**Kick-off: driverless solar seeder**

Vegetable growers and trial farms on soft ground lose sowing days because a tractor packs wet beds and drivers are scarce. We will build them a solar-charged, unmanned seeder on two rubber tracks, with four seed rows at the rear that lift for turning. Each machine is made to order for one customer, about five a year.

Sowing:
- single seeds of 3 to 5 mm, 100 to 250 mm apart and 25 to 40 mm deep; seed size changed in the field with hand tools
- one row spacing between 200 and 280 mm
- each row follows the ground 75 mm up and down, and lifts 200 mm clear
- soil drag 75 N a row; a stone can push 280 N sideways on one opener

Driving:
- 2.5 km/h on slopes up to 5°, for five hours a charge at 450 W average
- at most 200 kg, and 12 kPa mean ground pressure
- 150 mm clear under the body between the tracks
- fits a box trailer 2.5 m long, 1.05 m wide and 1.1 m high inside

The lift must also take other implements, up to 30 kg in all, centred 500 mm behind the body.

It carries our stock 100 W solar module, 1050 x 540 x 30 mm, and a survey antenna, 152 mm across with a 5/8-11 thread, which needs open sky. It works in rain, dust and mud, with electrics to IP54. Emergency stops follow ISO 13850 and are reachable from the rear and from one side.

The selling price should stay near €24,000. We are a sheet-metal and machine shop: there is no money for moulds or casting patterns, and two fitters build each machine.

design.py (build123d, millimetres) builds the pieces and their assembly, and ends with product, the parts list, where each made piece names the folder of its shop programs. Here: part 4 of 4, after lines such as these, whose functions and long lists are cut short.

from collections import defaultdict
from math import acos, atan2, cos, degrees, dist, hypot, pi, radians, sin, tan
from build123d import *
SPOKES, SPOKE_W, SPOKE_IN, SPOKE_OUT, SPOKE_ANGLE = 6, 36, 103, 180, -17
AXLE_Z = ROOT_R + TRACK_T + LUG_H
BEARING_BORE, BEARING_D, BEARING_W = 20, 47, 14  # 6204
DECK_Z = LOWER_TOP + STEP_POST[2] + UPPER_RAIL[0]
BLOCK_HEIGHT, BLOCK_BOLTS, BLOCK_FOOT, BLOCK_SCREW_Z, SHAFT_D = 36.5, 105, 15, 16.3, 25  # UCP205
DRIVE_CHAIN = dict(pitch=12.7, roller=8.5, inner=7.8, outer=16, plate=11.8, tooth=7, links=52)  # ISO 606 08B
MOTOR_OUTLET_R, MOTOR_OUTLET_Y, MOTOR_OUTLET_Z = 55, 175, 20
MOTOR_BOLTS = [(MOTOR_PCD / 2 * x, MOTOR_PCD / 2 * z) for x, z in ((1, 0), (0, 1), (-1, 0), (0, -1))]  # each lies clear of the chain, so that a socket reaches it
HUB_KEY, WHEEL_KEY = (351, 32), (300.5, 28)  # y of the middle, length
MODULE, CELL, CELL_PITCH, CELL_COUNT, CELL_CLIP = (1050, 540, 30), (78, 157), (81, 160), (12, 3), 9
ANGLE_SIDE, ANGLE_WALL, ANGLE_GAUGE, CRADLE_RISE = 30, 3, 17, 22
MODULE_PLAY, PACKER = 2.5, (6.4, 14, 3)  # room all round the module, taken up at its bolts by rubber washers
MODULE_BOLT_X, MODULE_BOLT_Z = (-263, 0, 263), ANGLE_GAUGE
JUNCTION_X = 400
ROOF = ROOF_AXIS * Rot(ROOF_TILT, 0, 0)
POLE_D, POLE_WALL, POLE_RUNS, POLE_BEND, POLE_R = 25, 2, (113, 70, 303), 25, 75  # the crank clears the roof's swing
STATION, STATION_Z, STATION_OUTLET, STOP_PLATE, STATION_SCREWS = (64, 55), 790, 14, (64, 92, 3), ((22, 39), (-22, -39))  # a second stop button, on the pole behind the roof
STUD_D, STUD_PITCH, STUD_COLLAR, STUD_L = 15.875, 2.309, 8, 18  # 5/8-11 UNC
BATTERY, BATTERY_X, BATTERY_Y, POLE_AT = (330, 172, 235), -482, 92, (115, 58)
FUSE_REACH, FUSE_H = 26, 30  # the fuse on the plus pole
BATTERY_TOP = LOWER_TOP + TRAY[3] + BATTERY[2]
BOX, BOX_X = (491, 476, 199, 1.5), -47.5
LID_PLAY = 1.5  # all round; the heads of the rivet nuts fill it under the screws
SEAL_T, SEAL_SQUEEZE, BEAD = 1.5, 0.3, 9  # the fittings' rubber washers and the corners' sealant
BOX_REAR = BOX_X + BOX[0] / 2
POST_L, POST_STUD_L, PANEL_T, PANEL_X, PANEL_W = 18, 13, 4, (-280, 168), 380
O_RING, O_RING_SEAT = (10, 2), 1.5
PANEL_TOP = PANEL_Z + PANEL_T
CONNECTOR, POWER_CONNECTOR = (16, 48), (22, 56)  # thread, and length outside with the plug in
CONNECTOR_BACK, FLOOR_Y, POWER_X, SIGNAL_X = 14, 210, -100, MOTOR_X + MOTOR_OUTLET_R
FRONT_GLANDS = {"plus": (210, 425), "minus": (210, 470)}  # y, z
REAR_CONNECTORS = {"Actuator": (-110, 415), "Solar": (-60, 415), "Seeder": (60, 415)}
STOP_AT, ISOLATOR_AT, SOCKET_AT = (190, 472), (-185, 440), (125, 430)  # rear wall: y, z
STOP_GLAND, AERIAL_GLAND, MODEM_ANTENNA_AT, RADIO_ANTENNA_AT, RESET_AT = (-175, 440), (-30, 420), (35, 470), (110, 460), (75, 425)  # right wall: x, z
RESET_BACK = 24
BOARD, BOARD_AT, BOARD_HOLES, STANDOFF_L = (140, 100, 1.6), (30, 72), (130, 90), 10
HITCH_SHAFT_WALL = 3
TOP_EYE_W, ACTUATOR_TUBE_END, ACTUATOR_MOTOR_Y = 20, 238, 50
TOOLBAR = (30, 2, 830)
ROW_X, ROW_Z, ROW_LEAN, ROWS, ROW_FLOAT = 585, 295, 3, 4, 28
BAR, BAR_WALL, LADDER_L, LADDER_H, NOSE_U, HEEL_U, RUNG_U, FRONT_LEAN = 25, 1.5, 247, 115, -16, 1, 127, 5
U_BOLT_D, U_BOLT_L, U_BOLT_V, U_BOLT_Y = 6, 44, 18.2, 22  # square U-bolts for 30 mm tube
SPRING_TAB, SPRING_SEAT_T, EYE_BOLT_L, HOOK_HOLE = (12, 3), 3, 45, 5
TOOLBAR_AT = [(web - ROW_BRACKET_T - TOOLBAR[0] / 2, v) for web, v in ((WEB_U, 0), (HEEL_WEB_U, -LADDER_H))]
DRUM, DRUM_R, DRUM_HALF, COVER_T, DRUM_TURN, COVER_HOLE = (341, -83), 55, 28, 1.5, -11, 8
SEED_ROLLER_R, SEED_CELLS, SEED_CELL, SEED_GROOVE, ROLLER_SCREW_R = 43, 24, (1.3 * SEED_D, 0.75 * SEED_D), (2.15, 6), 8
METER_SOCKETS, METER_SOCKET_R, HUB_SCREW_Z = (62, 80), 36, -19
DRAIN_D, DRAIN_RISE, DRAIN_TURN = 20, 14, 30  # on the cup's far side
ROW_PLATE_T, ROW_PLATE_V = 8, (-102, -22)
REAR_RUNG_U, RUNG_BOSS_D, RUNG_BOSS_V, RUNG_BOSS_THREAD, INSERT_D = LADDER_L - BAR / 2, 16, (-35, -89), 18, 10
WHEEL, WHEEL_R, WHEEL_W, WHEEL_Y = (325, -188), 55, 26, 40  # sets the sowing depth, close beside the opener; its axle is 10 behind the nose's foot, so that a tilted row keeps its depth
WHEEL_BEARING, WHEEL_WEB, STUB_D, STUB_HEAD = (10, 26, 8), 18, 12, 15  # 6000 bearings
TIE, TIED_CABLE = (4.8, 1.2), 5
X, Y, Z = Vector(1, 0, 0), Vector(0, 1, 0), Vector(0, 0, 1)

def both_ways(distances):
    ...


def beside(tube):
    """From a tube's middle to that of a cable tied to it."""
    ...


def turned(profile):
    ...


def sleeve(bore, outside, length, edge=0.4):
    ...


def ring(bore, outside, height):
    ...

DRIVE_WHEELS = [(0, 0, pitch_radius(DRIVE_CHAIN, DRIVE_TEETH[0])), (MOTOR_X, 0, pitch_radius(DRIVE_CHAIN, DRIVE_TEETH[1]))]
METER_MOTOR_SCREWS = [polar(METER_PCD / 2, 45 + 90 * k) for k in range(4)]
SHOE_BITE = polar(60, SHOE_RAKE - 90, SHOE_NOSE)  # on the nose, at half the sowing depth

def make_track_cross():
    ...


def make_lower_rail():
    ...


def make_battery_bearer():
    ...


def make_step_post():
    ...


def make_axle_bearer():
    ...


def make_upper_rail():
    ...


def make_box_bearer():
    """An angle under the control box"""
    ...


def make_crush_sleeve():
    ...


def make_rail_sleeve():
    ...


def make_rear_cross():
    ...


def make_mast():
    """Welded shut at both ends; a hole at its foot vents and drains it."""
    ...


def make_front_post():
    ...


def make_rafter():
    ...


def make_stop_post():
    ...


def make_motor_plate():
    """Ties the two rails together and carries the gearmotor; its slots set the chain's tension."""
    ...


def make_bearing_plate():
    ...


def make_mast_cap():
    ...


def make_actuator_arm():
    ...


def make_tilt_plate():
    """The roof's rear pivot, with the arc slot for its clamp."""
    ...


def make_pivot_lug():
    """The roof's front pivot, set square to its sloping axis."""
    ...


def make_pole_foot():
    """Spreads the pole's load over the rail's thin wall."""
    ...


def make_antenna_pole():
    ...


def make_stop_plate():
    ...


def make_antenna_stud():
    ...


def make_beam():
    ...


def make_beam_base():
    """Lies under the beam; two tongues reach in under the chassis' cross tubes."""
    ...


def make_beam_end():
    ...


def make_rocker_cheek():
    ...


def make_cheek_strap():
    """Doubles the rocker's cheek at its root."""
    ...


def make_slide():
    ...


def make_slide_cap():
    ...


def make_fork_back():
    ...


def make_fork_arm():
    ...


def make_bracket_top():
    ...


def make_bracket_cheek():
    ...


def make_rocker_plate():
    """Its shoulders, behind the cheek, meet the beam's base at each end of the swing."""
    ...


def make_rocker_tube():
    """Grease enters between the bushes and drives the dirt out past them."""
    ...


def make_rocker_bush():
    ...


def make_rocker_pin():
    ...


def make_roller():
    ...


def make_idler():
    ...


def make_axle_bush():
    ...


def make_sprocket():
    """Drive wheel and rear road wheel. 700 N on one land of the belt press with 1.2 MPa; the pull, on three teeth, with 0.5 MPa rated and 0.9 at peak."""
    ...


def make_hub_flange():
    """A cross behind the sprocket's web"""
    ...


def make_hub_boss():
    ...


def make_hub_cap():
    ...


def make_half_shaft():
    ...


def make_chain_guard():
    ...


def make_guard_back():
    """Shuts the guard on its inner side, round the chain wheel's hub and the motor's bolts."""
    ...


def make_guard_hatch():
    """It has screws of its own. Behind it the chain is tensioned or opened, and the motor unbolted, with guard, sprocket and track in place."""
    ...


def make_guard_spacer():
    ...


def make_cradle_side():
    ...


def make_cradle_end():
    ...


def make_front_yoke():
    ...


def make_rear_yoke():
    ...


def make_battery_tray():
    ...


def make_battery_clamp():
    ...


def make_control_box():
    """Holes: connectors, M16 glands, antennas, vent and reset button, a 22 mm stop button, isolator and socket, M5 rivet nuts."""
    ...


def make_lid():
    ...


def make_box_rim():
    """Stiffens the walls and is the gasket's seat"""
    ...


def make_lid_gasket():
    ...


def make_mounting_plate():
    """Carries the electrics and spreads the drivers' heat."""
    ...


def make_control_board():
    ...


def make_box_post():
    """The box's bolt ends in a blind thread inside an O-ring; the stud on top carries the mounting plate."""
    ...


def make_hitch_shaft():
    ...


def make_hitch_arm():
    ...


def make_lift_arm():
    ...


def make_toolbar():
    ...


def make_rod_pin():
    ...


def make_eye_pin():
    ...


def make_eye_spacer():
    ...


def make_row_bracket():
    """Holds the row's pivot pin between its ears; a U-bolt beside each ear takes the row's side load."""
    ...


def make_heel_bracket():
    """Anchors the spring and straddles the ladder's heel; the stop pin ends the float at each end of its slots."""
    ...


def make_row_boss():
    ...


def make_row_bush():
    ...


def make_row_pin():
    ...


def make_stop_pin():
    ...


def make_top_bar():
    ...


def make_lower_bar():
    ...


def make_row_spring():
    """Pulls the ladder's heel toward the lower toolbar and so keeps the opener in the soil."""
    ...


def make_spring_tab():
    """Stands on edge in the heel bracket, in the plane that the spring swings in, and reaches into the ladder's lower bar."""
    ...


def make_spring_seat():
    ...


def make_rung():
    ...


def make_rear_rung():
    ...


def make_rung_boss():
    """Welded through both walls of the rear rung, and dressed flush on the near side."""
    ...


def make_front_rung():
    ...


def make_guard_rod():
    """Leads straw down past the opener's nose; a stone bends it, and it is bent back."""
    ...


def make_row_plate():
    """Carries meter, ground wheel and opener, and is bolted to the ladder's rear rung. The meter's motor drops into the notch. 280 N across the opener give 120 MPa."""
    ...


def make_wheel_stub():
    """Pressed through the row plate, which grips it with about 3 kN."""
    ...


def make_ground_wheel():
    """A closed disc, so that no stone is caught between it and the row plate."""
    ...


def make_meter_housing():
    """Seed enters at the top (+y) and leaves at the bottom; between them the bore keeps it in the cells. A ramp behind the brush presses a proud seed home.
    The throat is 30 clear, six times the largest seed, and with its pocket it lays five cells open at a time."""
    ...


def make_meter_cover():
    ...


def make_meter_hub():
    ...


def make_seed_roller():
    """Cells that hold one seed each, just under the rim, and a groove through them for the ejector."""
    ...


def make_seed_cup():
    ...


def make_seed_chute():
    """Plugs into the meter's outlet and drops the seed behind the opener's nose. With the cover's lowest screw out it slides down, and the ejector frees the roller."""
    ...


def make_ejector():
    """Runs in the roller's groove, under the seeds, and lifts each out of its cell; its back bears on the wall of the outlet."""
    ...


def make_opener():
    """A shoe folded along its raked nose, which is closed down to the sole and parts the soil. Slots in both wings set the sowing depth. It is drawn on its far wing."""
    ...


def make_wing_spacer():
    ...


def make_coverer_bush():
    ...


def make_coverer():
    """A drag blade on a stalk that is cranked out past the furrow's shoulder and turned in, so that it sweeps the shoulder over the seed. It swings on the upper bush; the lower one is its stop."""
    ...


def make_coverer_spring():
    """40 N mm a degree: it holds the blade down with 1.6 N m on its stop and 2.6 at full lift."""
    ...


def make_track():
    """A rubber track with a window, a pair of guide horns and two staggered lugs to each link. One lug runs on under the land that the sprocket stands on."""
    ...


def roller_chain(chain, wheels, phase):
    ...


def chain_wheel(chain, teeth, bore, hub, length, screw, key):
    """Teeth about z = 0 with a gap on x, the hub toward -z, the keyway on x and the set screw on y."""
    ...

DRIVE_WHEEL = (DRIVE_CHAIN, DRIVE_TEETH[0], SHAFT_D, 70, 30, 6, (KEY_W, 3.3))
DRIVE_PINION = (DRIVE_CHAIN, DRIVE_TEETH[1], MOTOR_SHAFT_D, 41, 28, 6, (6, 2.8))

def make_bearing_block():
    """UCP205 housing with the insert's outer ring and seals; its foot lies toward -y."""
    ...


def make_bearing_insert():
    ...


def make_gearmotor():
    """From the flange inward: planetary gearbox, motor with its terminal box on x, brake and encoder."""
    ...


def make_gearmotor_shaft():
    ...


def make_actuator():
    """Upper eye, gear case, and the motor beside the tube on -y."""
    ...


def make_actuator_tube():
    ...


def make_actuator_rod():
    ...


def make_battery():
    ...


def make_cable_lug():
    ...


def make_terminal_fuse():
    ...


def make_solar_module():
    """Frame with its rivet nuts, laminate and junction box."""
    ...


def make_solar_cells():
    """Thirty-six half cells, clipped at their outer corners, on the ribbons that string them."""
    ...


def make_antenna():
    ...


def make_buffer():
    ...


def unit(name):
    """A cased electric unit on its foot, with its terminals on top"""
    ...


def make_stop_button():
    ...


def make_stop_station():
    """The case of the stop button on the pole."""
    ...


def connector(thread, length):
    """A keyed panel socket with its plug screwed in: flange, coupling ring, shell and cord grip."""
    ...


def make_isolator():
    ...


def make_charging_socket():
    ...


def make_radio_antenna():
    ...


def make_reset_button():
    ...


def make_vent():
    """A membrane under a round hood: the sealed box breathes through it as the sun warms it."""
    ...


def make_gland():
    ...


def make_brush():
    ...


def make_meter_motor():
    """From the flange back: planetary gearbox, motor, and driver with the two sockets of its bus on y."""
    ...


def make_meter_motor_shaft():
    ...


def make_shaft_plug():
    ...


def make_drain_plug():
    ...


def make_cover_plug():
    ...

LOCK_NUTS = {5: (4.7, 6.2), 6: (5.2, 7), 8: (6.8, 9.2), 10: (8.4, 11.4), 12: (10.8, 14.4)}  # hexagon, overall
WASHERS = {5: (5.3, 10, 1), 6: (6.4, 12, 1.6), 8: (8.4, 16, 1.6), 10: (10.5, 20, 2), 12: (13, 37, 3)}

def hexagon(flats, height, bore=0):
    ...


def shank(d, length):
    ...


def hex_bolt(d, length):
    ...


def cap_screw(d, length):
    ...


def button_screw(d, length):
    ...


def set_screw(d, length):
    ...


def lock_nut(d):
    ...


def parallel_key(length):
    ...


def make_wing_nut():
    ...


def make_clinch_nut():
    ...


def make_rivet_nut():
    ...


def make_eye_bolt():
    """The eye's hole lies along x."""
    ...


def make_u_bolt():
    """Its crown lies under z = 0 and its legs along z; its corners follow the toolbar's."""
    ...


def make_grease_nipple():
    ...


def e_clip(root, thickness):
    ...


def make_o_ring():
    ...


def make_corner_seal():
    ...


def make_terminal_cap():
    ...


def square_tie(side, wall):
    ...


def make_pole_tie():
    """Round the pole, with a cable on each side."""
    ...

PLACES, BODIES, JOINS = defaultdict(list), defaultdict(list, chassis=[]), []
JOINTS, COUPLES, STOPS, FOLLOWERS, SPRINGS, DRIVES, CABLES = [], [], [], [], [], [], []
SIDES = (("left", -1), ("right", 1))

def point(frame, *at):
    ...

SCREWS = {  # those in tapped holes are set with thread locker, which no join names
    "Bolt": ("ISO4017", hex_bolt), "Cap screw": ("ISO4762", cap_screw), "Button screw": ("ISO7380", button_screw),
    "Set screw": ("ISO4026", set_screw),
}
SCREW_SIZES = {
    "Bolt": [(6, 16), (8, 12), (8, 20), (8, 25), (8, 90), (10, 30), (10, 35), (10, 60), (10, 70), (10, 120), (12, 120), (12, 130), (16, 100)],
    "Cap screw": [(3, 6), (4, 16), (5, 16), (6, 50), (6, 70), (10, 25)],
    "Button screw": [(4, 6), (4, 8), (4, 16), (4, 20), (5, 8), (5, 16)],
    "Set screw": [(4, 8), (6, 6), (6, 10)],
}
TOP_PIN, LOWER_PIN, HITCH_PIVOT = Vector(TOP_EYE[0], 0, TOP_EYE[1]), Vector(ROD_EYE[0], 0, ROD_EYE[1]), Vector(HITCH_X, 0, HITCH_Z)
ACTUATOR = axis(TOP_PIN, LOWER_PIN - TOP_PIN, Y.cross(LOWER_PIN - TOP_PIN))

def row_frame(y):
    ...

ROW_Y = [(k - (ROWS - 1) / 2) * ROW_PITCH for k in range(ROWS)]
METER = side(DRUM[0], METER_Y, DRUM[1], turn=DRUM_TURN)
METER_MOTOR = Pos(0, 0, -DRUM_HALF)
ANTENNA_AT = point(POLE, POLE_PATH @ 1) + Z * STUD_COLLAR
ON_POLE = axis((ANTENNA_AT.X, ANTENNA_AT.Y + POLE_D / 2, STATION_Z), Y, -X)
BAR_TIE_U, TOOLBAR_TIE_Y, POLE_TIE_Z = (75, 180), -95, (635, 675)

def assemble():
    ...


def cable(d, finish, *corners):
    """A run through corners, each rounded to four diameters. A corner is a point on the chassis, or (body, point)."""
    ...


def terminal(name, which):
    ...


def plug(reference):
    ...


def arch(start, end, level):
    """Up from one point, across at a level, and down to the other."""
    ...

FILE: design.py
def lay_cables():
    red, black, grey, white = "red plastic", "black rubber", "grey plastic", "white plastic"
    rear = lambda name, x: (x, *REAR_CONNECTORS[name])
    span = lambda start, end, rise: arch(start, end, PANEL_TOP + rise)
    back = lambda length: BOX_REAR + SEAL_T - SEAL_SQUEEZE - length
    inside, pins, shell, lug_z = BOX_REAR - 48, back(CONNECTOR_BACK), back(-CONNECTOR[1]), BATTERY_TOP + 20

    # Both battery leads run in the air, clear of every edge, to glands on the far side of the front wall
    lug_y, pole_x = BATTERY_Y + POLE_AT[1], BATTERY_X + POLE_AT[0]
    cable(8, black, *arch(*[(BATTERY_X - POLE_AT[0], s * (lug_y - 18), lug_z) for _, s in SIDES], lug_z + 40))
    y, z = FRONT_GLANDS["plus"]
    cable(8, red, *arch((pole_x + FUSE_REACH, -lug_y, BATTERY_TOP + 4 + FUSE_H), (pole_x - 45, y, z), lug_z + 54), (PANEL_X[0] + 40, y, z),
          *arch((PANEL_X[0] + 40, 120, 0), terminal("Fuse holder", "in"), z + 55)[1:])
    y, z = FRONT_GLANDS["minus"]
    cable(8, black, *arch((pole_x + 18, lug_y, lug_z), (pole_x - 6, y, z), lug_z + 36), *arch((PANEL_X[0] + 55, y, 0), terminal("Bus bar", "battery"), z)[1:])
    stud = lambda s, x: (x, ISOLATOR_AT[0] + 6 * s, ISOLATOR_AT[1])
    cable(8, red, *span(terminal("Fuse holder", "out"), stud(-1, 20), 120)[:3], stud(-1, 115), stud(-1, back(34)))
    cable(8, red, *span(terminal("Contactor", "in"), stud(1, 80), 98)[:3], stud(1, 135), stud(1, back(34)))
    for (hand, s), signal in zip(SIDES, ("J4", "J5")):
        y, seat = s * FLOOR_Y, DECK_Z - SEAL_T + SEAL_SQUEEZE
        low, high = (Vector(SIGNAL_X, s * MOTOR_OUTLET_Y, AXLE_Z + t * MOTOR_OUTLET_Z) for t in (-1, 1))
        cable(9, black, low, low + Y * s * 42, (POWER_X, y, low.Z + 48), (POWER_X, y, seat - POWER_CONNECTOR[1]))
        cable(6, grey, high, (SIGNAL_X, y, high.Z), (SIGNAL_X, y, seat - CONNECTOR[1]))
        cable(9, black, *span((POWER_X, y, seat + CONNECTOR_BACK), terminal("Motor driver", hand), 102))
        cable(6, grey, *span((SIGNAL_X, y, seat + CONNECTOR_BACK), plug(signal), 150 + 6 * s))

    for d, colour, start, end, rise in (
        (8, red, terminal("Contactor", "out"), terminal("Motor driver", "plus"), 132),
        (8, black, terminal("Bus bar", "driver"), terminal("Motor driver", "minus"), 115),
        (4, red, terminal("Contactor", "out"), terminal("Branch fuses", "lift in"), 80),
        (4, red, terminal("Branch fuses", "lift out"), terminal("Actuator bridge", "plus"), 46),
        (4, black, terminal("Bus bar", "board"), terminal("Actuator bridge", "minus"), 76),
        (4, red, terminal("Contactor", "in"), terminal("Branch fuses", "logic in"), 88),
        (3, red, terminal("Branch fuses", "logic out"), plug("J1") + X * 2.5, 56),
        (3, black, terminal("Bus bar", "board"), plug("J1") - X * 2.5, 52),
        (4, red, terminal("Charge controller", "plus"), terminal("Fuse holder", "charge"), 68),
        (4, black, terminal("Charge controller", "minus"), terminal("Bus bar", "charger"), 62),
        (4, grey, terminal("Contactor", "coil"), plug("J2") + X * 5, 110),
        (4, grey, terminal("Contactor", "mirror"), plug("J11") - X * 2, 118),
        (3, red, terminal("Branch fuses", "precharge"), plug("J11") + X * 4, 124),
        (4, grey, terminal("Motor driver", "signal"), plug("J6"), 70),
        (4, grey, terminal("Actuator bridge", "signal"), plug("J8"), 128),
        (3, red, terminal("Branch fuses", "logic out"), terminal("Computer", "plus"), 60),
        (3, black, terminal("Bus bar", "charger"), terminal("Computer", "minus"), 52),
        (4, grey, terminal("RTK receiver", "data"), terminal("Computer", "position"), 58),
        (4, grey, terminal("Computer", "board"), plug("J7"), 66),
        (4, grey, terminal("Radio receiver", "data"), plug("J3"), 55),
    ):
        cable(d, colour, *span(start, end, rise))
    cable(4, grey, *arch(plug("J2") - X * 5, (115, STOP_AT[0], 0), STOP_AT[1])[:3], (back(50), *STOP_AT))
    x, z = RESET_AT
    cable(3, grey, *span(plug("J9"), (x, 192, z), 62), (x, BOX[1] / 2 + SEAL_T - SEAL_SQUEEZE - RESET_BACK, z))
    for s, colour, pole in ((-1, red, "plus"), (1, black, "minus")):
        y, z = SOCKET_AT[0] + 4 * s, SOCKET_AT[1]
        cable(4, colour, *span(terminal("Charge controller", pole), (115, y, 0), 100 + 3 * s)[:3], (150, y, z), (back(26), y, z))
    for (x, z), start in ((RADIO_ANTENNA_AT, terminal("Radio receiver", "antenna")), (MODEM_ANTENNA_AT, terminal("Computer", "antenna"))):
        cable(3, black, *arch(start, (x, 195, 0), z)[:3], (x, BOX[1] / 2 + SEAL_T - SEAL_SQUEEZE - 14, z))

    socket, (x, z) = ANTENNA_AT + (44, 0, 6), AERIAL_GLAND
    on_pole = lambda s, height: (ANTENNA_AT.X + s * beside(POLE_D), ANTENNA_AT.Y, height)
    cable(TIED_CABLE, black, socket, socket - Z * 20, on_pole(1, 855), on_pole(1, POLE_TIE_Z[0] - 20), (x, 288, 500), (x, 288, z),
          *span((x, 206, z), terminal("RTK receiver", "antenna"), 85))
    outlet, (x, z) = point(ON_POLE, 0, -10, STOP_PLATE[2] + STATION_OUTLET), STOP_GLAND
    cable(TIED_CABLE, black, outlet, outlet - Z * 48, on_pole(-1, POLE_TIE_Z[1] + 18), on_pole(-1, POLE_TIE_Z[0] - 20), (x, 288, 500), (x, 288, z), (x, 190, z),
          (x, 160, 510), (60, 160, 510), (100, STOP_AT[0] + 6, STOP_AT[1]), (back(50), STOP_AT[0] + 6, STOP_AT[1]))
    cable(6, black, ("roof", point(ROOF, JUNCTION_X, 0, CRADLE_RISE + ANGLE_WALL + 4)), ("roof", point(ROOF, JUNCTION_X, 0, -20)), (150, -10, 650),
          (shell + 30, REAR_CONNECTORS["Solar"][0], 600), rear("Solar", shell + 30), rear("Solar", shell))
    cable(7, black, ("actuator", point(ACTUATOR, 33, -ACTUATOR_MOTOR_Y, 44)), ("actuator", point(ACTUATOR, 64, -ACTUATOR_MOTOR_Y, 44)), (340, -85, 500), rear("Actuator", 340), rear("Actuator", shell))
    for name, d, colour, shift, end, rise in (
        ("Solar", 6, black, (0, 0), terminal("Charge controller", "solar"), 85),
        ("Actuator", 7, black, (0, 0), terminal("Actuator bridge", "motor"), 95),
        ("Seeder", 3, red, (-4.5, 0), terminal("Branch fuses", "meters out"), 140),
        ("Seeder", 3, grey, (-1.5, 2), terminal("Computer", "bus"), 92),
        ("Seeder", 3, grey, (1.5, -2), plug("J10"), 80),
        ("Seeder", 3, black, (4.5, 0), terminal("Bus bar", "board"), 106),
    ):
        cable(d, colour, Vector(rear(name, pins)) + (0, *shift), *span(Vector(rear(name, inside)) + (0, *shift), end, rise))

    # One bus links the meters. Each link passes in front of a cup and is bowed, so that one row can rise through all of its float
    on_row = lambda k, *at: (f"row {k + 1}", point(row_frame(ROW_Y[k]), *at))
    above = lambda k, which, rise: on_row(k, point(METER * METER_MOTOR, 0, METER_SOCKET_R + rise, -METER_SOCKETS[which]))
    for k in range(1, ROWS):
        cable(TIED_CABLE, white, above(k, 0, 0), above(k, 0, 36), on_row(k, DRUM[0] - 44, 48, -16), on_row(k, DRUM[0] - 48, -42, -22), on_row(k, DRUM[0] - 44, -96, 70),
              above(k - 1, 1, 60), above(k - 1, 1, 0))
    last = lambda body, *at: (body, point(row_frame(ROW_Y[-1]), *at))
    row, bar_u, bar_v = f"row {ROWS}", TOOLBAR_AT[0][0], beside(TOOLBAR[0])
    cable(TIED_CABLE, white, above(ROWS - 1, 1, 0), above(ROWS - 1, 1, 56), last(row, LADDER_L - 20, 0, beside(BAR) + 2), last(row, BAR_TIE_U[1] + 15, 0, beside(BAR)), last(row, BAR_TIE_U[0] - 25, 0, beside(BAR)),
          last(row, 0, -14, 62), last("hitch", bar_u, -50, 48), last("hitch", bar_u, TOOLBAR_TIE_Y + 18, bar_v), last("hitch", bar_u, TOOLBAR_TIE_Y - 25, bar_v), ("hitch", (500, 225, 372)), ("hitch", (420, 150, 440)),
          rear("Seeder", 340), rear("Seeder", shell))


# ---------------------------------------------------------------- parts list

STEEL, STRONG_STEEL, STAINLESS = "mild steel S235", "structural steel S355", "stainless steel 304"
SHEET_ALUMINIUM, ALUMINIUM = "aluminium 5052-H32", "aluminium 6061-T6"
DARK, BLACK, ZINC, BRIGHT = "#403e36 paint", "#1e1f22 paint", "zinc steel", "stainless steel"
MADE = [
    (STEEL, DARK, ["Track cross", "Lower rail", "Upper rail", "Battery bearer", "Step post", "Axle bearer", "Box bearer", "Crush sleeve", "Rail sleeve", "Rear cross", "Mast", "Mast cap",
                   "Front post", "Rafter", "Stop post", "Motor plate", "Bearing plate", "Actuator arm", "Tilt plate", "Pivot lug", "Pole foot", "Stop plate", "Antenna stud",
                   "Beam", "Beam end", "Rocker cheek", "Cheek strap", "Fork back", "Fork arm", "Hitch arm", "Lift arm"]),
    (STRONG_STEEL, DARK, ["Beam base", "Antenna pole"]),
    (STRONG_STEEL, BLACK, ["Hub flange", "Hub boss", "Hub cap"]),
    (STEEL, ZINC, ["Slide", "Slide cap", "Bracket top", "Bracket cheek", "Rocker plate", "Rocker tube", "Toolbar"]),
    (STRONG_STEEL, ZINC, ["Hitch shaft"]),
    ("steel C45", ZINC, ["Rocker pin", "Axle bush"]),
    ("alloy steel 42CrMo4", ZINC, ["Half shaft", "Rod pin", "Eye pin"]),
    ("wear steel 450 HB", ZINC, ["Coverer"]),
    ("spring steel", ZINC, ["Row spring", "Coverer spring"]),
    (ALUMINIUM, "black anodised", ["Sprocket", "Roller", "Idler"]),
    ("acetal (POM)", "black plastic", ["Row bush", "Ground wheel"]),
    ("acetal (POM)", "white plastic", ["Seed roller"]),
    ("PA12", "white plastic", ["Seed chute"]),
    ("phosphor bronze", "bronze", ["Rocker bush"]),
    ("aluminium 6063-T6", BLACK, ["Cradle side", "Cradle end"]),
    (SHEET_ALUMINIUM, BLACK, ["Front yoke", "Rear yoke", "Chain guard", "Guard back", "Guard hatch"]),
    (SHEET_ALUMINIUM, "#77777b paint", ["Control box", "Box rim"]),
    (SHEET_ALUMINIUM, "aluminium", ["Lid", "Mounting plate", "Battery tray", "Battery clamp", "Seed cup"]),
    (ALUMINIUM, "aluminium", ["Meter housing", "Meter hub", "Guard spacer", "Box post", "Eye spacer", "Spring seat", "Row plate", "Wing spacer"]),
    (STAINLESS, BRIGHT, ["Row bracket", "Heel bracket", "Spring tab", "Top bar", "Lower bar", "Rung", "Front rung", "Rear rung", "Rung boss", "Row boss", "Row pin", "Stop pin", "Guard rod",
                         "Wheel stub", "Meter cover", "Ejector", "Opener", "Coverer bush"]),
    ("foam", "black foam", ["Lid gasket"]),
    ("FR4", "green plastic", ["Control board"]),
]


def thread(d, pitch, start, end, male=False):
    return {"male": male, "d": d, "pitch": pitch, "from": list(start), "to": list(end)}


def bought(name, material, finish, grams=None, *threads):
    return {"bought": name, "material": material, "finish": finish, **({"grams": grams} if grams else {}), **({"threads": list(threads)} if threads else {})}


def bought_wheel(name, sizes):
    _, _, bore, hub, length, d, *_ = sizes
    return bought(name, "steel C45", "blackened steel", None, thread(d, 1, (0, hub / 2, -length / 2), (0, bore / 2, -length / 2)))


GEARMOTOR = "DC motor with planetary gearhead, 24 V 350 W 3000 rpm 50:1 with spring-applied brake and encoder, IP65"
LINEAR_ACTUATOR = "linear actuator 24 V 3000 N, 4000 N peak and holding, 100 mm stroke, 7.5 mm/s, with limit switches and potentiometer"
METER_GEARMOTOR = "brushless DC motor with planetary gearhead, 24 V 15 W 3000 rpm 71:1, limited to 2 N m, with encoder, RS-485 driver with enable input and two keyed sockets, IP65"
SOLAR = "solar module 100 W 18 V, monocrystalline, 1050 x 540 x 30"
HOUSED_BEARING = "pillow block bearing UCP205"
PANEL_THREAD = thread(22, 1.5, (0, 0, 0), (0, 0, -12), male=True)
PIECES = {
    **{name: {"folder": name.lower().replace(" ", "_"), "material": material, "finish": finish} for material, finish, names in MADE for name in names},
    **{f"{kind} M{d}x{length}": {"bought": f"{SCREWS[kind][0]} M{d}x{length}"} for kind, sizes in SCREW_SIZES.items() for d, length in sizes},
    **{f"Nut M{d}": {"bought": f"ISO7040 M{d}"} for d in LOCK_NUTS},
    **{f"Washer M{d}": {"bought": f"ISO7089 M{d}"} for d in (5, 6, 8, 10)},
    "Washer M12": bought("large washer ISO 7093 M12", STEEL, ZINC),
    "Nut M16": {"bought": "ISO4032 M16"},
    "Wing nut": {"bought": "DIN315 M10"},
    "Glide washer": {"bought": "NYLON M10"},
    "Clinch nut": {"bought": "CLINCH M5"},
    "Rivet nut": bought("closed rivet nut M5, sealed head", STAINLESS, BRIGHT, None, thread(5, 0.8, (0, 0, LID_PLAY), (0, 0, -16))),
    "Eye bolt": bought(f"eye bolt DIN 444 LB M5 x {EYE_BOLT_L}", STAINLESS, BRIGHT, None, thread(5, 0.8, (0, 0, -8), (0, 0, -EYE_BOLT_L), male=True)),
    "U-bolt": bought(f"square U-bolt M{U_BOLT_D} for {TOOLBAR[0]} mm tube, {U_BOLT_L} long inside", STAINLESS, BRIGHT, None,
                     *[thread(U_BOLT_D, 1, (x, 0, U_BOLT_L - 16), (x, 0, U_BOLT_L), male=True) for x in both_ways([U_BOLT_V])]),
    "Thread insert": bought(f"threaded insert M6 in M{INSERT_D}, {ROW_PLATE_T} long, self-locking", STAINLESS, BRIGHT, None,
                            thread(6, 1, (0, 0, 0), (0, 0, ROW_PLATE_T)), thread(INSERT_D, 1.5, (0, 0, ROW_PLATE_T), (0, 0, 0), male=True)),
    "Grease nipple": bought("grease nipple DIN 71412 A M6", STEEL, ZINC, None, thread(6, 1, (0, 0, 0), (0, 0, -5), male=True)),
    "Module packer": bought("rubber washer {} x {} x {}".format(*PACKER), "rubber EPDM", "black rubber"),
    "Shaft plug": bought(f"tube end plug {SHAFT_D} x {HITCH_SHAFT_WALL}", "rubber EPDM", "grey rubber"),
    "Drain plug": bought(f"tapered plug {DRAIN_D} mm", "silicone", "grey rubber"),
    "Cover plug": bought(f"blanking plug {COVER_HOLE} mm", "rubber EPDM", "black rubber"),
    "O-ring": {"bought": "ORING {}x{}".format(*O_RING)},
    "Gland seal": bought("sealing washer M16", "rubber EPDM", "black rubber"),
    "Switch seal": bought("sealing washer M22", "rubber EPDM", "black rubber"),
    "Corner seal": bought("bead of silicone sealant", "silicone", "grey rubber"),
    "Terminal cap": bought("battery terminal cap M8", "rubber EPDM", "black rubber"),
    **{name: {**bought(f"cable tie 4.8 x {length}, UV proof", "PA6", "black plastic"), "flexible": True} for name, length in (("Bar tie", 160), ("Toolbar tie", 200), ("Pole tie", 120))},
    "Standoff": {"bought": f"STANDOFF M3x{STANDOFF_L}"},
    "Clip": {"bought": "DIN6799 8"},
    "Small clip": {"bought": "DIN6799 6"},
    "Battery rod": {"bought": "ROD M8x310"},
    "Gland": {"bought": "GLAND M16", "material": "PA6", "finish": "black plastic"},
    **{f"{name} connector": bought(f"panel socket M{d} with plug, keyed, {poles} poles, {amps} A, IP68", "PA6", "black plastic", grams, thread(d, 1.5, (0, 0, 0), (0, 0, -10), male=True))
       for name, (d, _), poles, amps, grams in (("Motor", POWER_CONNECTOR, 2, 40, 45), ("Encoder", CONNECTOR, 7, 5, 25), ("Actuator", CONNECTOR, 5, 10, 25),
                                                ("Solar", CONNECTOR, 2, 10, 25), ("Seeder", CONNECTOR, 6, 5, 25))},
    "Gland nut": bought("gland lock nut M16 x 1.5", "PA6", "black plastic", None, thread(16, 1.5, (0, 0, 0), (0, 0, 5))),
    "Switch nut": bought("panel nut M22 x 1.5", "PA6", "black plastic", None, thread(22, 1.5, (0, 0, 0), (0, 0, 5))),
    "Bearing inner ring": {"bought": "BEARING 6204"},
    "Bearing outer ring": {"bought": "BEARING 6204"},
    "Wheel inner ring": {"bought": "BEARING 6000"},  # sealed on both sides
    "Wheel outer ring": {"bought": "BEARING 6000"},
    "Hub key": bought("parallel key DIN 6885 A 8 x 7 x 32", "steel C45", "steel"),
    "Wheel key": bought("parallel key DIN 6885 A 8 x 7 x 28", "steel C45", "steel"),
    "Bearing block": bought(HOUSED_BEARING, "cast iron", "#5d6e78 paint", 660),
    "Bearing insert": bought(HOUSED_BEARING, "bearing steel 100Cr6", "steel", 130, thread(6, 1, (0, 17, BLOCK_SCREW_Z), (0, 12.5, BLOCK_SCREW_Z))),
    "Track": bought("rubber track belt 110 x 58 x 49 links, steel cord", "rubber", "#4c4e52 rubber", 7500),
    "Gearmotor": bought(GEARMOTOR, "aluminium", "#2b2d31 paint", 5600, *[thread(8, 1.25, (*at, 0), (*at, -13)) for at in MOTOR_BOLTS]),
    "Gearmotor shaft": bought(GEARMOTOR, "steel C45", "steel", 140),
    "Drive chain": bought("roller chain 08B, 52 links", "steel C45", "blackened steel", 460),
    "Drive wheel": bought_wheel("chain wheel 08B, 28 teeth, bore 25 with keyway", DRIVE_WHEEL),
    "Drive pinion": bought_wheel("chain wheel 08B, 14 teeth, bore 20 with keyway", DRIVE_PINION),
    "Meter motor": bought(METER_GEARMOTOR, "aluminium", "aluminium", 450, *[thread(4, 0.7, (*at, 0), (*at, -10)) for at in METER_MOTOR_SCREWS]),
    "Meter motor shaft": bought(METER_GEARMOTOR, STAINLESS, BRIGHT, 15),
    "Actuator": bought(LINEAR_ACTUATOR, "aluminium", "#1c1d24 paint", 1100),
    "Actuator tube": bought(LINEAR_ACTUATOR, "aluminium", "aluminium", 450),
    "Actuator rod": bought(LINEAR_ACTUATOR, STAINLESS, BRIGHT, 300),
    "Battery": bought("LiFePO4 battery 12.8 V 100 Ah with protection circuit and thermistor", "ABS", "#8aa3bc plastic", 11000,
                      *[thread(8, 1.25, (s * POLE_AT[0], POLE_AT[1], BATTERY[2] + 4), (s * POLE_AT[0], POLE_AT[1], BATTERY[2] - 12)) for s in (-1, 1)]),
    "Cable lug": bought("angled cable lug 10 mm2, M8, insulated", "copper", "black plastic", 12),
    "Terminal fuse": bought("battery terminal fuse 80 A 58 V, M8, insulated, with its 10 mm2 lug", "copper", "red plastic", 60),
    "Solar module": bought(SOLAR, "aluminium", "#dde5f4 paint", 5900,
                           *[thread(6, 1, (x, s * MODULE[1] / 2, MODULE_BOLT_Z - ANGLE_WALL), (x, s * (MODULE[1] / 2 - 12), MODULE_BOLT_Z - ANGLE_WALL)) for x in MODULE_BOLT_X for s in (-1, 1)]),
    "Solar cells": bought(SOLAR, "glass", "#62616f plastic", 300),
    "Antenna": bought("GNSS survey antenna, 5/8-11 mount", "ASA", "white plastic", 400, thread(STUD_D, STUD_PITCH, (0, 0, 0), (0, 0, STUD_L + 2))),
    "Buffer": bought("rubber tube end plug 40 x 40", "rubber", "black rubber"),
    "Brush": bought("tuft brush 8 mm, nylon bristles", "PA6", "black plastic"),
    "Stop button": bought("emergency stop button 22 mm, latching, 24 V 6 A", "PA6", "red plastic", 60, PANEL_THREAD),
    "Reset button": bought("push button 16 mm, momentary, 24 V 3 A, IP67", "PA6", "blue plastic", 15, thread(16, 1.5, (0, 0, 0), (0, 0, -12), male=True)),
    "Vent": bought("hooded membrane vent M16, IP66", "PA6", "grey plastic", 25, thread(16, 1.5, (0, 0, 0), (0, 0, -12), male=True)),
    "Stop station": bought("case for one 22 mm button, IP66, with cord grip", "PC", "yellow plastic", 90, thread(22, 1.5, (0, 0, STATION[1]), (0, 0, STATION[1] - 12))),
    "Isolator": bought("battery isolator switch 48 V 100 A", "PA6", "black plastic", 110, PANEL_THREAD),
    "Charging socket": bought("charging socket 29 V 10 A with cap", "PA6", "black plastic", 30, PANEL_THREAD),
    "Radio antenna": bought("puck antenna 900 MHz, M16 stud", "ASA", "black plastic", 50, thread(16, 1.5, (0, 0, 0), (0, 0, -14), male=True)),
    "Modem antenna": bought("puck antenna for LTE and Wi-Fi, M16 stud", "ASA", "black plastic", 50, thread(16, 1.5, (0, 0, 0), (0, 0, -14), male=True)),
    "Fuse holder": bought("fuse holder with a 60 A main fuse and a 15 A charging fuse", "PA6", "black plastic", 80),
    "Branch fuses": bought("blade fuse holder, four ways, with fuses of 3 A, 5 A, 5 A and 10 A", "PA6", "black plastic", 50),
    "Contactor": bought("contactor 100 A with normally closed mirror contact, coil 24 V 5 W", "PA6", "black plastic", 300),
    "Bus bar": bought("bus bar 100 A, four studs", "PA6", "black plastic", 110),
    "Motor driver": bought("dual motor driver 24 V, 2 x 40 A, with enable input, heat sink and temperature sensor", "aluminium", "#2f5fa8 paint", 400),
    "Actuator bridge": bought("H-bridge motor driver 24 V 10 A, with enable input", "aluminium", "#2f5fa8 paint", 70),
    "Charge controller": bought("boosting MPPT solar charge controller 24 V 8 A", "aluminium", "#2e7d4f paint", 250),
    "Computer": bought("fanless navigation computer, 9 to 36 V 5 W, with storage, LTE and Wi-Fi modem, USB, serial port and RS-485", "aluminium", "black anodised aluminium", 200),
    "RTK receiver": bought("RTK GNSS receiver with inertial sensor, USB, 5 V 1 W", "aluminium", "aluminium", 110),
    "Radio receiver": bought("radio control receiver with stop relay, 5 V 0.5 W", "ABS", "grey plastic", 60),
}


def copies(piece, shape):
    return [place * shape for place in PLACES[piece]]


if __name__ == "__main__":
    order = assemble()
    lay_cables()
    assembly = Compound(children=[
        *copies("Track cross", make_track_cross()),  # Track cross
        *copies("Lower rail", make_lower_rail()),  # Lower rail
        *copies("Upper rail", make_upper_rail()),  # Upper rail
        *copies("Battery bearer", make_battery_bearer()),  # Battery bearer
        *copies("Step post", make_step_post()),  # Step post
        *copies("Axle bearer", make_axle_bearer()),  # Axle bearer
        *copies("Box bearer", make_box_bearer()),  # Box bearer
        *copies("Crush sleeve", make_crush_sleeve()),  # Crush sleeve
        *copies("Rail sleeve", make_rail_sleeve()),  # Rail sleeve
        *copies("Rear cross", make_rear_cross()),  # Rear cross
        *copies("Mast", make_mast()),  # Mast
        *copies("Mast cap", make_mast_cap()),  # Mast cap
        *copies("Front post", make_front_post()),  # Front post
        *copies("Rafter", make_rafter()),  # Rafter
        *copies("Stop post", make_stop_post()),  # Stop post
        *copies("Motor plate", make_motor_plate()),  # Motor plate
        *copies("Bearing plate", make_bearing_plate()),  # Bearing plate
        *copies("Actuator arm", make_actuator_arm()),  # Actuator arm
        *copies("Tilt plate", make_tilt_plate()),  # Tilt plate
        *copies("Pivot lug", make_pivot_lug()),  # Pivot lug
        *copies("Pole foot", make_pole_foot()),  # Pole foot
        *copies("Stop plate", make_stop_plate()),  # Stop plate
        *copies("Antenna stud", make_antenna_stud()),  # Antenna stud
        *copies("Beam", make_beam()),  # Beam
        *copies("Beam end", make_beam_end()),  # Beam end
        *copies("Rocker cheek", make_rocker_cheek()),  # Rocker cheek
        *copies("Cheek strap", make_cheek_strap()),  # Cheek strap

        *copies("Fork back", make_fork_back()),  # Fork back
        *copies("Fork arm", make_fork_arm()),  # Fork arm
        *copies("Hitch arm", make_hitch_arm()),  # Hitch arm
        *copies("Lift arm", make_lift_arm()),  # Lift arm
        *copies("Beam base", make_beam_base()),  # Beam base
        *copies("Antenna pole", make_antenna_pole()),  # Antenna pole
        *copies("Sprocket", make_sprocket()),  # Sprocket
        *copies("Hub flange", make_hub_flange()),  # Hub flange
        *copies("Hub boss", make_hub_boss()),  # Hub boss
        *copies("Hub cap", make_hub_cap()),  # Hub cap
        *copies("Slide", make_slide()),  # Slide
        *copies("Slide cap", make_slide_cap()),  # Slide cap
        *copies("Bracket top", make_bracket_top()),  # Bracket top
        *copies("Bracket cheek", make_bracket_cheek()),  # Bracket cheek
        *copies("Rocker plate", make_rocker_plate()),  # Rocker plate
        *copies("Rocker tube", make_rocker_tube()),  # Rocker tube
        *copies("Toolbar", make_toolbar()),  # Toolbar
        *copies("Spring tab", make_spring_tab()),  # Spring tab
        *copies("Hitch shaft", make_hitch_shaft()),  # Hitch shaft
        *copies("Rocker pin", make_rocker_pin()),  # Rocker pin
        *copies("Axle bush", make_axle_bush()),  # Axle bush
        *copies("Half shaft", make_half_shaft()),  # Half shaft
        *copies("Rod pin", make_rod_pin()),  # Rod pin
        *copies("Eye pin", make_eye_pin()),  # Eye pin
        *copies("Coverer", make_coverer()),  # Coverer
        *copies("Row spring", make_row_spring()),  # Row spring
        *copies("Coverer spring", make_coverer_spring()),  # Coverer spring
        *copies("Roller", make_roller()),  # Roller
        *copies("Idler", make_idler()),  # Idler
        *copies("Row bush", make_row_bush()),  # Row bush
        *copies("Seed roller", make_seed_roller()),  # Seed roller
        *copies("Seed chute", make_seed_chute()),  # Seed chute
        *copies("Rocker bush", make_rocker_bush()),  # Rocker bush
        *copies("Cradle side", make_cradle_side()),  # Cradle side
        *copies("Cradle end", make_cradle_end()),  # Cradle end
        *copies("Front yoke", make_front_yoke()),  # Front yoke
        *copies("Rear yoke", make_rear_yoke()),  # Rear yoke
        *copies("Chain guard", make_chain_guard()),  # Chain guard
        *copies("Guard back", make_guard_back()),  # Guard back
        *copies("Guard hatch", make_guard_hatch()),  # Guard hatch
        *copies("Control box", make_control_box()),  # Control box
        *copies("Box rim", make_box_rim()),  # Box rim
        *copies("Lid", make_lid()),  # Lid
        *copies("Mounting plate", make_mounting_plate()),  # Mounting plate
        *copies("Battery tray", make_battery_tray()),  # Battery tray
        *copies("Battery clamp", make_battery_clamp()),  # Battery clamp
        *copies("Seed cup", make_seed_cup()),  # Seed cup
        *copies("Ground wheel", make_ground_wheel()),  # Ground wheel
        *copies("Meter housing", make_meter_housing()),  # Meter housing
        *copies("Guard spacer", make_guard_spacer()),  # Guard spacer
        *copies("Box post", make_box_post()),  # Box post
        *copies("Eye spacer", make_eye_spacer()),  # Eye spacer
        *copies("Row bracket", make_row_bracket()),  # Row bracket
        *copies("Heel bracket", make_heel_bracket()),  # Heel bracket
        *copies("Top bar", make_top_bar()),  # Top bar
        *copies("Lower bar", make_lower_bar()),  # Lower bar
        *copies("Rung", make_rung()),  # Rung
        *copies("Front rung", make_front_rung()),  # Front rung
        *copies("Rear rung", make_rear_rung()),  # Rear rung
        *copies("Rung boss", make_rung_boss()),  # Rung boss
        *copies("Guard rod", make_guard_rod()),  # Guard rod
        *copies("Row plate", make_row_plate()),  # Row plate
        *copies("Wheel stub", make_wheel_stub()),  # Wheel stub
        *copies("Meter cover", make_meter_cover()),  # Meter cover
        *copies("Meter hub", make_meter_hub()),  # Meter hub
        *copies("Ejector", make_ejector()),  # Ejector
        *copies("Opener", make_opener()),  # Opener
        *copies("Wing spacer", make_wing_spacer()),  # Wing spacer
        *copies("Coverer bush", make_coverer_bush()),  # Coverer bush
        *copies("Row boss", make_row_boss()),  # Row boss
        *copies("Row pin", make_row_pin()),  # Row pin
        *copies("Stop pin", make_stop_pin()),  # Stop pin
        *copies("Spring seat", make_spring_seat()),  # Spring seat
        *copies("Lid gasket", make_lid_gasket()),  # Lid gasket
        *copies("Control board", make_control_board()),  # Control board
        *copies("Bolt M6x16", hex_bolt(6, 16)),  # Bolt M6x16
        *copies("Bolt M8x12", hex_bolt(8, 12)),  # Bolt M8x12
        *copies("Bolt M8x20", hex_bolt(8, 20)),  # Bolt M8x20
        *copies("Bolt M8x25", hex_bolt(8, 25)),  # Bolt M8x25
        *copies("Bolt M8x90", hex_bolt(8, 90)),  # Bolt M8x90
        *copies("Bolt M10x30", hex_bolt(10, 30)),  # Bolt M10x30
        *copies("Bolt M10x35", hex_bolt(10, 35)),  # Bolt M10x35
        *copies("Bolt M10x60", hex_bolt(10, 60)),  # Bolt M10x60
        *copies("Bolt M10x70", hex_bolt(10, 70)),  # Bolt M10x70
        *copies("Bolt M10x120", hex_bolt(10, 120)),  # Bolt M10x120
        *copies("Bolt M12x120", hex_bolt(12, 120)),  # Bolt M12x120
        *copies("Bolt M12x130", hex_bolt(12, 130)),  # Bolt M12x130
        *copies("Bolt M16x100", hex_bolt(16, 100)),  # Bolt M16x100
        *copies("Cap screw M3x6", cap_screw(3, 6)),  # Cap screw M3x6
        *copies("Cap screw M4x16", cap_screw(4, 16)),  # Cap screw M4x16
        *copies("Cap screw M5x16", cap_screw(5, 16)),  # Cap screw M5x16
        *copies("Cap screw M6x50", cap_screw(6, 50)),  # Cap screw M6x50
        *copies("Cap screw M6x70", cap_screw(6, 70)),  # Cap screw M6x70
        *copies("Cap screw M10x25", cap_screw(10, 25)),  # Cap screw M10x25
        *copies("Button screw M4x6", button_screw(4, 6)),  # Button screw M4x6
        *copies("Button screw M4x8", button_screw(4, 8)),  # Button screw M4x8
        *copies("Button screw M4x16", button_screw(4, 16)),  # Button screw M4x16
        *copies("Button screw M4x20", button_screw(4, 20)),  # Button screw M4x20
        *copies("Button screw M5x8", button_screw(5, 8)),  # Button screw M5x8
        *copies("Button screw M5x16", button_screw(5, 16)),  # Button screw M5x16
        *copies("Set screw M4x8", set_screw(4, 8)),  # Set screw M4x8
        *copies("Set screw M6x6", set_screw(6, 6)),  # Set screw M6x6
        *copies("Set screw M6x10", set_screw(6, 10)),  # Set screw M6x10
        *copies("Nut M5", lock_nut(5)),  # Nut M5
        *copies("Nut M6", lock_nut(6)),  # Nut M6
        *copies("Nut M8", lock_nut(8)),  # Nut M8
        *copies("Nut M10", lock_nut(10)),  # Nut M10
        *copies("Nut M12", lock_nut(12)),  # Nut M12
        *copies("Washer M5", ring(*WASHERS[5])),  # Washer M5
        *copies("Washer M6", ring(*WASHERS[6])),  # Washer M6
        *copies("Washer M8", ring(*WASHERS[8])),  # Washer M8
        *copies("Washer M10", ring(*WASHERS[10])),  # Washer M10
        *copies("Washer M12", ring(*WASHERS[12])),  # Washer M12
        *copies("Nut M16", hexagon(24, 14.8, 16)),  # Nut M16
        *copies("Wing nut", make_wing_nut()),  # Wing nut
        *copies("Glide washer", ring(*WASHERS[10])),  # Glide washer
        *copies("Clinch nut", make_clinch_nut()),  # Clinch nut
        *copies("Rivet nut", make_rivet_nut()),  # Rivet nut
        *copies("Eye bolt", make_eye_bolt()),  # Eye bolt
        *copies("U-bolt", make_u_bolt()),  # U-bolt
        *copies("Thread insert", ring(6, INSERT_D, ROW_PLATE_T)),  # Thread insert
        *copies("Grease nipple", make_grease_nipple()),  # Grease nipple
        *copies("Shaft plug", make_shaft_plug()),  # Shaft plug
        *copies("Drain plug", make_drain_plug()),  # Drain plug
        *copies("Cover plug", make_cover_plug()),  # Cover plug
        *copies("Module packer", ring(*PACKER)),  # Module packer
        *copies("O-ring", make_o_ring()),  # O-ring
        *copies("Gland seal", ring(16, 20, SEAL_T)),  # Gland seal
        *copies("Switch seal", ring(22, 29, SEAL_T)),  # Switch seal
        *copies("Corner seal", make_corner_seal()),  # Corner seal
        *copies("Terminal cap", make_terminal_cap()),  # Terminal cap
        *copies("Bar tie", square_tie(BAR, BAR_WALL)),  # Bar tie
        *copies("Toolbar tie", square_tie(*TOOLBAR[:2])),  # Toolbar tie
        *copies("Pole tie", make_pole_tie()),  # Pole tie
        *copies("Standoff", ring(3, 4.2, STANDOFF_L)),  # Standoff
        *copies("Clip", e_clip(8, 1)),  # Clip
        *copies("Small clip", e_clip(6, 0.7)),  # Small clip
        *copies("Battery rod", shank(8, 310)),  # Battery rod
        *copies("Gland", make_gland()),  # Gland
        *copies("Motor connector", connector(*POWER_CONNECTOR)),  # Motor connector
        *copies("Encoder connector", connector(*CONNECTOR)),  # Encoder connector
        *copies("Actuator connector", connector(*CONNECTOR)),  # Actuator connector
        *copies("Solar connector", connector(*CONNECTOR)),  # Solar connector
        *copies("Seeder connector", connector(*CONNECTOR)),  # Seeder connector
        *copies("Gland nut", hexagon(22, 5, 16)),  # Gland nut
        *copies("Switch nut", hexagon(27, 5, 22)),  # Switch nut
        *copies("Bearing inner ring", ring(BEARING_BORE, 28.6, BEARING_W)),  # Bearing inner ring
        *copies("Bearing outer ring", turned(sleeve(28.8, BEARING_D, BEARING_W, 0.3))),  # Bearing outer ring
        *copies("Wheel inner ring", ring(WHEEL_BEARING[0], 15.1, WHEEL_BEARING[2])),  # Wheel inner ring
        *copies("Wheel outer ring", turned(sleeve(15.3, *WHEEL_BEARING[1:], 0.3))),  # Wheel outer ring
        *copies("Hub key", parallel_key(HUB_KEY[1])),  # Hub key
        *copies("Wheel key", parallel_key(WHEEL_KEY[1])),  # Wheel key
        *copies("Bearing block", make_bearing_block()),  # Bearing block
        *copies("Bearing insert", make_bearing_insert()),  # Bearing insert
        *copies("Track", make_track()),  # Track
        *copies("Gearmotor", make_gearmotor()),  # Gearmotor
        *copies("Gearmotor shaft", make_gearmotor_shaft()),  # Gearmotor shaft
        *copies("Drive chain", roller_chain(DRIVE_CHAIN, DRIVE_WHEELS, SPOKE_ANGLE)),  # Drive chain
        *copies("Drive wheel", chain_wheel(*DRIVE_WHEEL)),  # Drive wheel
        *copies("Drive pinion", chain_wheel(*DRIVE_PINION)),  # Drive pinion
        *copies("Meter motor", make_meter_motor()),  # Meter motor
        *copies("Meter motor shaft", make_meter_motor_shaft()),  # Meter motor shaft
        *copies("Actuator", make_actuator()),  # Actuator
        *copies("Actuator tube", make_actuator_tube()),  # Actuator tube
        *copies("Actuator rod", make_actuator_rod()),  # Actuator rod
        *copies("Battery", make_battery()),  # Battery
        *copies("Cable lug", make_cable_lug()),  # Cable lug
        *copies("Terminal fuse", make_terminal_fuse()),  # Terminal fuse
        *copies("Solar module", make_solar_module()),  # Solar module
        *copies("Solar cells", make_solar_cells()),  # Solar cells
        *copies("Antenna", make_antenna()),  # Antenna
        *copies("Buffer", make_buffer()),  # Buffer
        *copies("Brush", make_brush()),  # Brush
        *copies("Stop station", make_stop_station()),  # Stop station
        *copies("Stop button", make_stop_button()),  # Stop button
        *copies("Reset button", make_reset_button()),  # Reset button
        *copies("Vent", make_vent()),  # Vent
        *copies("Isolator", make_isolator()),  # Isolator
        *copies("Charging socket", make_charging_socket()),  # Charging socket
        *copies("Radio antenna", make_radio_antenna()),  # Radio antenna
        *copies("Modem antenna", make_radio_antenna()),  # Modem antenna
        *copies("Fuse holder", unit("Fuse holder")),  # Fuse holder
        *copies("Branch fuses", unit("Branch fuses")),  # Branch fuses
        *copies("Contactor", unit("Contactor")),  # Contactor
        *copies("Bus bar", unit("Bus bar")),  # Bus bar
        *copies("Motor driver", unit("Motor driver")),  # Motor driver
        *copies("Actuator bridge", unit("Actuator bridge")),  # Actuator bridge
        *copies("Charge controller", unit("Charge controller")),  # Charge controller
        *copies("Computer", unit("Computer")),  # Computer
        *copies("RTK receiver", unit("RTK receiver")),  # RTK receiver
        *copies("Radio receiver", unit("Radio receiver")),  # Radio receiver
    ])

    work, headland, riding, sweeping = 38, -55, 14.8, 5  # the actuator's rod, mm from where it is drawn; the angles at work of the rows, in the middle of their float, and of the coverers
    spacing, rows = 125, range(1, ROWS + 1)
    set_down = lambda mm, *angles: {"lift": mm, **{f"{part} {k}": angle for part, angle in zip(("row", "coverer"), angles) for k in rows}}
    sow = lambda mm, clod: {"roll": mm, **{f"row {k}": riding + clod * (1 - k % 2) for k in rows}, **{f"ground wheel {k}": degrees(mm / WHEEL_R) for k in rows},
                            **{f"meter {k}": 360 * mm / (SEED_CELLS * spacing) for k in rows}}
    on_opener = lambda k, newtons, way: {"on": f"Opener-{k}", "newtons": newtons, "way": list(way), "at": list(point(row_frame(ROW_Y[k - 1]), SHOE_BITE[0], 0, SHOE_BITE[1]))}
    product = {
        "name": "Solar tracked unmanned seeder",
        "yearly": 5,
        "pieces": PIECES,
        "bodies": BODIES,
        "joins": JOINS,
        "joints": JOINTS,
        "stops": STOPS,
        "loops": [{"between": ["lift", "hitch"], "at": list(LOWER_PIN), "axis": list(Y)}],
        "couples": COUPLES,
        "followers": FOLLOWERS,
        "springs": SPRINGS,
        "drives": DRIVES,
        # It runs on its tracks, which the sprockets drive from inside
        "rolls": {"along": list(-X), "wheels": [["left sprocket", "Sprocket-1"], ["right sprocket", "Sprocket-2"]]},
        "digs": [f"{piece}-{k + 1}" for piece in ("Opener", "Coverer", "Ground wheel") for k in range(ROWS)],
        # With the rows lifted it tips back on 19 degrees with full cups, and on 11 at that rating: the controller halts 5 degrees short, and ramps starts and stops at 0.5 m/s2
        "tools": [{"on": "Toolbar-1", "at": list(point(row_frame(0), TOOLBAR_AT[0][0], 0, 0)), "payload_kg": 30}],
        # Supply and signals
        # 25.6 V, 60 A: two batteries in series, an 80 A fuse on the plus pole, 10 mm2, main fuse, isolator, contactor, motor driver; back by the bus bar.
        #   Left and right motor, 18 A rated and 36 A peak: motor driver, 2 x 4 mm2, motor connectors.
        # 25.6 V, 10 A: after the contactor, a branch fuse and the actuator bridge. Actuator, 5 A: 2 x 1.5 mm2 and three cores for its potentiometer, actuator connector.
        # 25.6 V, 5 A: after the contactor, a branch fuse and the seeder connector. Four meter motors, 0.8 A each at their limit, with their own drivers and encoders:
        #   2 x 0.75 mm2, the computer's RS-485 pair and the enable pair, from row to row.
        # 25.6 V, 3 A: after the isolator, through a 5 A branch fuse, the board's own fuse (J1), the stop buttons on box and pole in series (J2) and the radio's stop relay (J3),
        #   and a relay that holds itself, to the contactor's coil (J2) and both brakes (J4, J5, encoder connectors; 0.5 A each), which the board switches.
        #   Opening any stop drops relay and contactor and closes the brakes; the relay's second contact takes the enable from motor driver (J6), actuator bridge (J8) and meters (J10).
        #   Only the reset button (J9) picks the relay up again, through the contactor's mirror contact (J11): a welded contactor can't be armed.
        #   The board then charges the drivers' capacitors through 10 ohm (J11, a 3 A branch fuse; 2.6 A at most), reads that rail, and closes the contactor when it is within 2.5 V of the battery.
        #   The board's branch fuse also feeds the computer, which takes routes and RTK corrections by its modem antenna, feeds the RTK receiver by USB and commands the board (J7).
        # 5 V, 1 A, from the board's converter: encoders (J4, J5), motor driver's inputs (J6), actuator bridge's inputs and potentiometer (J8), radio receiver (J3).
        # 18 V, 5.6 A: solar module, charge controller, charging fuse, batteries. A 29 V 10 A charger at the socket feeds the controller's battery terminals.
        "cables": CABLES,
        "order": order,
        "show": [
            {"move": set_down(work, riding, sweeping), "seconds": 0.8},
            {"move": sow(600, 4), "seconds": 1.2, "steady": True},
            {"move": sow(1200, 0), "seconds": 1.2, "steady": True},
            {"move": set_down(headland, 0, 0), "seconds": 1.4},
            {"move": {"roll": 0}, "seconds": 1.6},
            {"move": {"lift": 0}, "seconds": 0.8},
        ],
        "spec": {
            "grams": 150000,
            "size": [2200, 910, 990],
            "volts": 25.6,
            "watts": 450,
            "run_hours": 5,
            "work": [{"drive": "lift", "by": "motor", "out": "hitch", "travel": 35, "newtons": 100000, "rated": 3000}],
            "loads": [{"joint": "left sprocket", "newton_metres": 150}, {"joint": "right sprocket", "newton_metres": 150},
                      *[on_opener(k, 75, X) for k in rows], on_opener(ROWS, 280, Y)],  # the soil's draught, and a stone met while steering
        },
    }
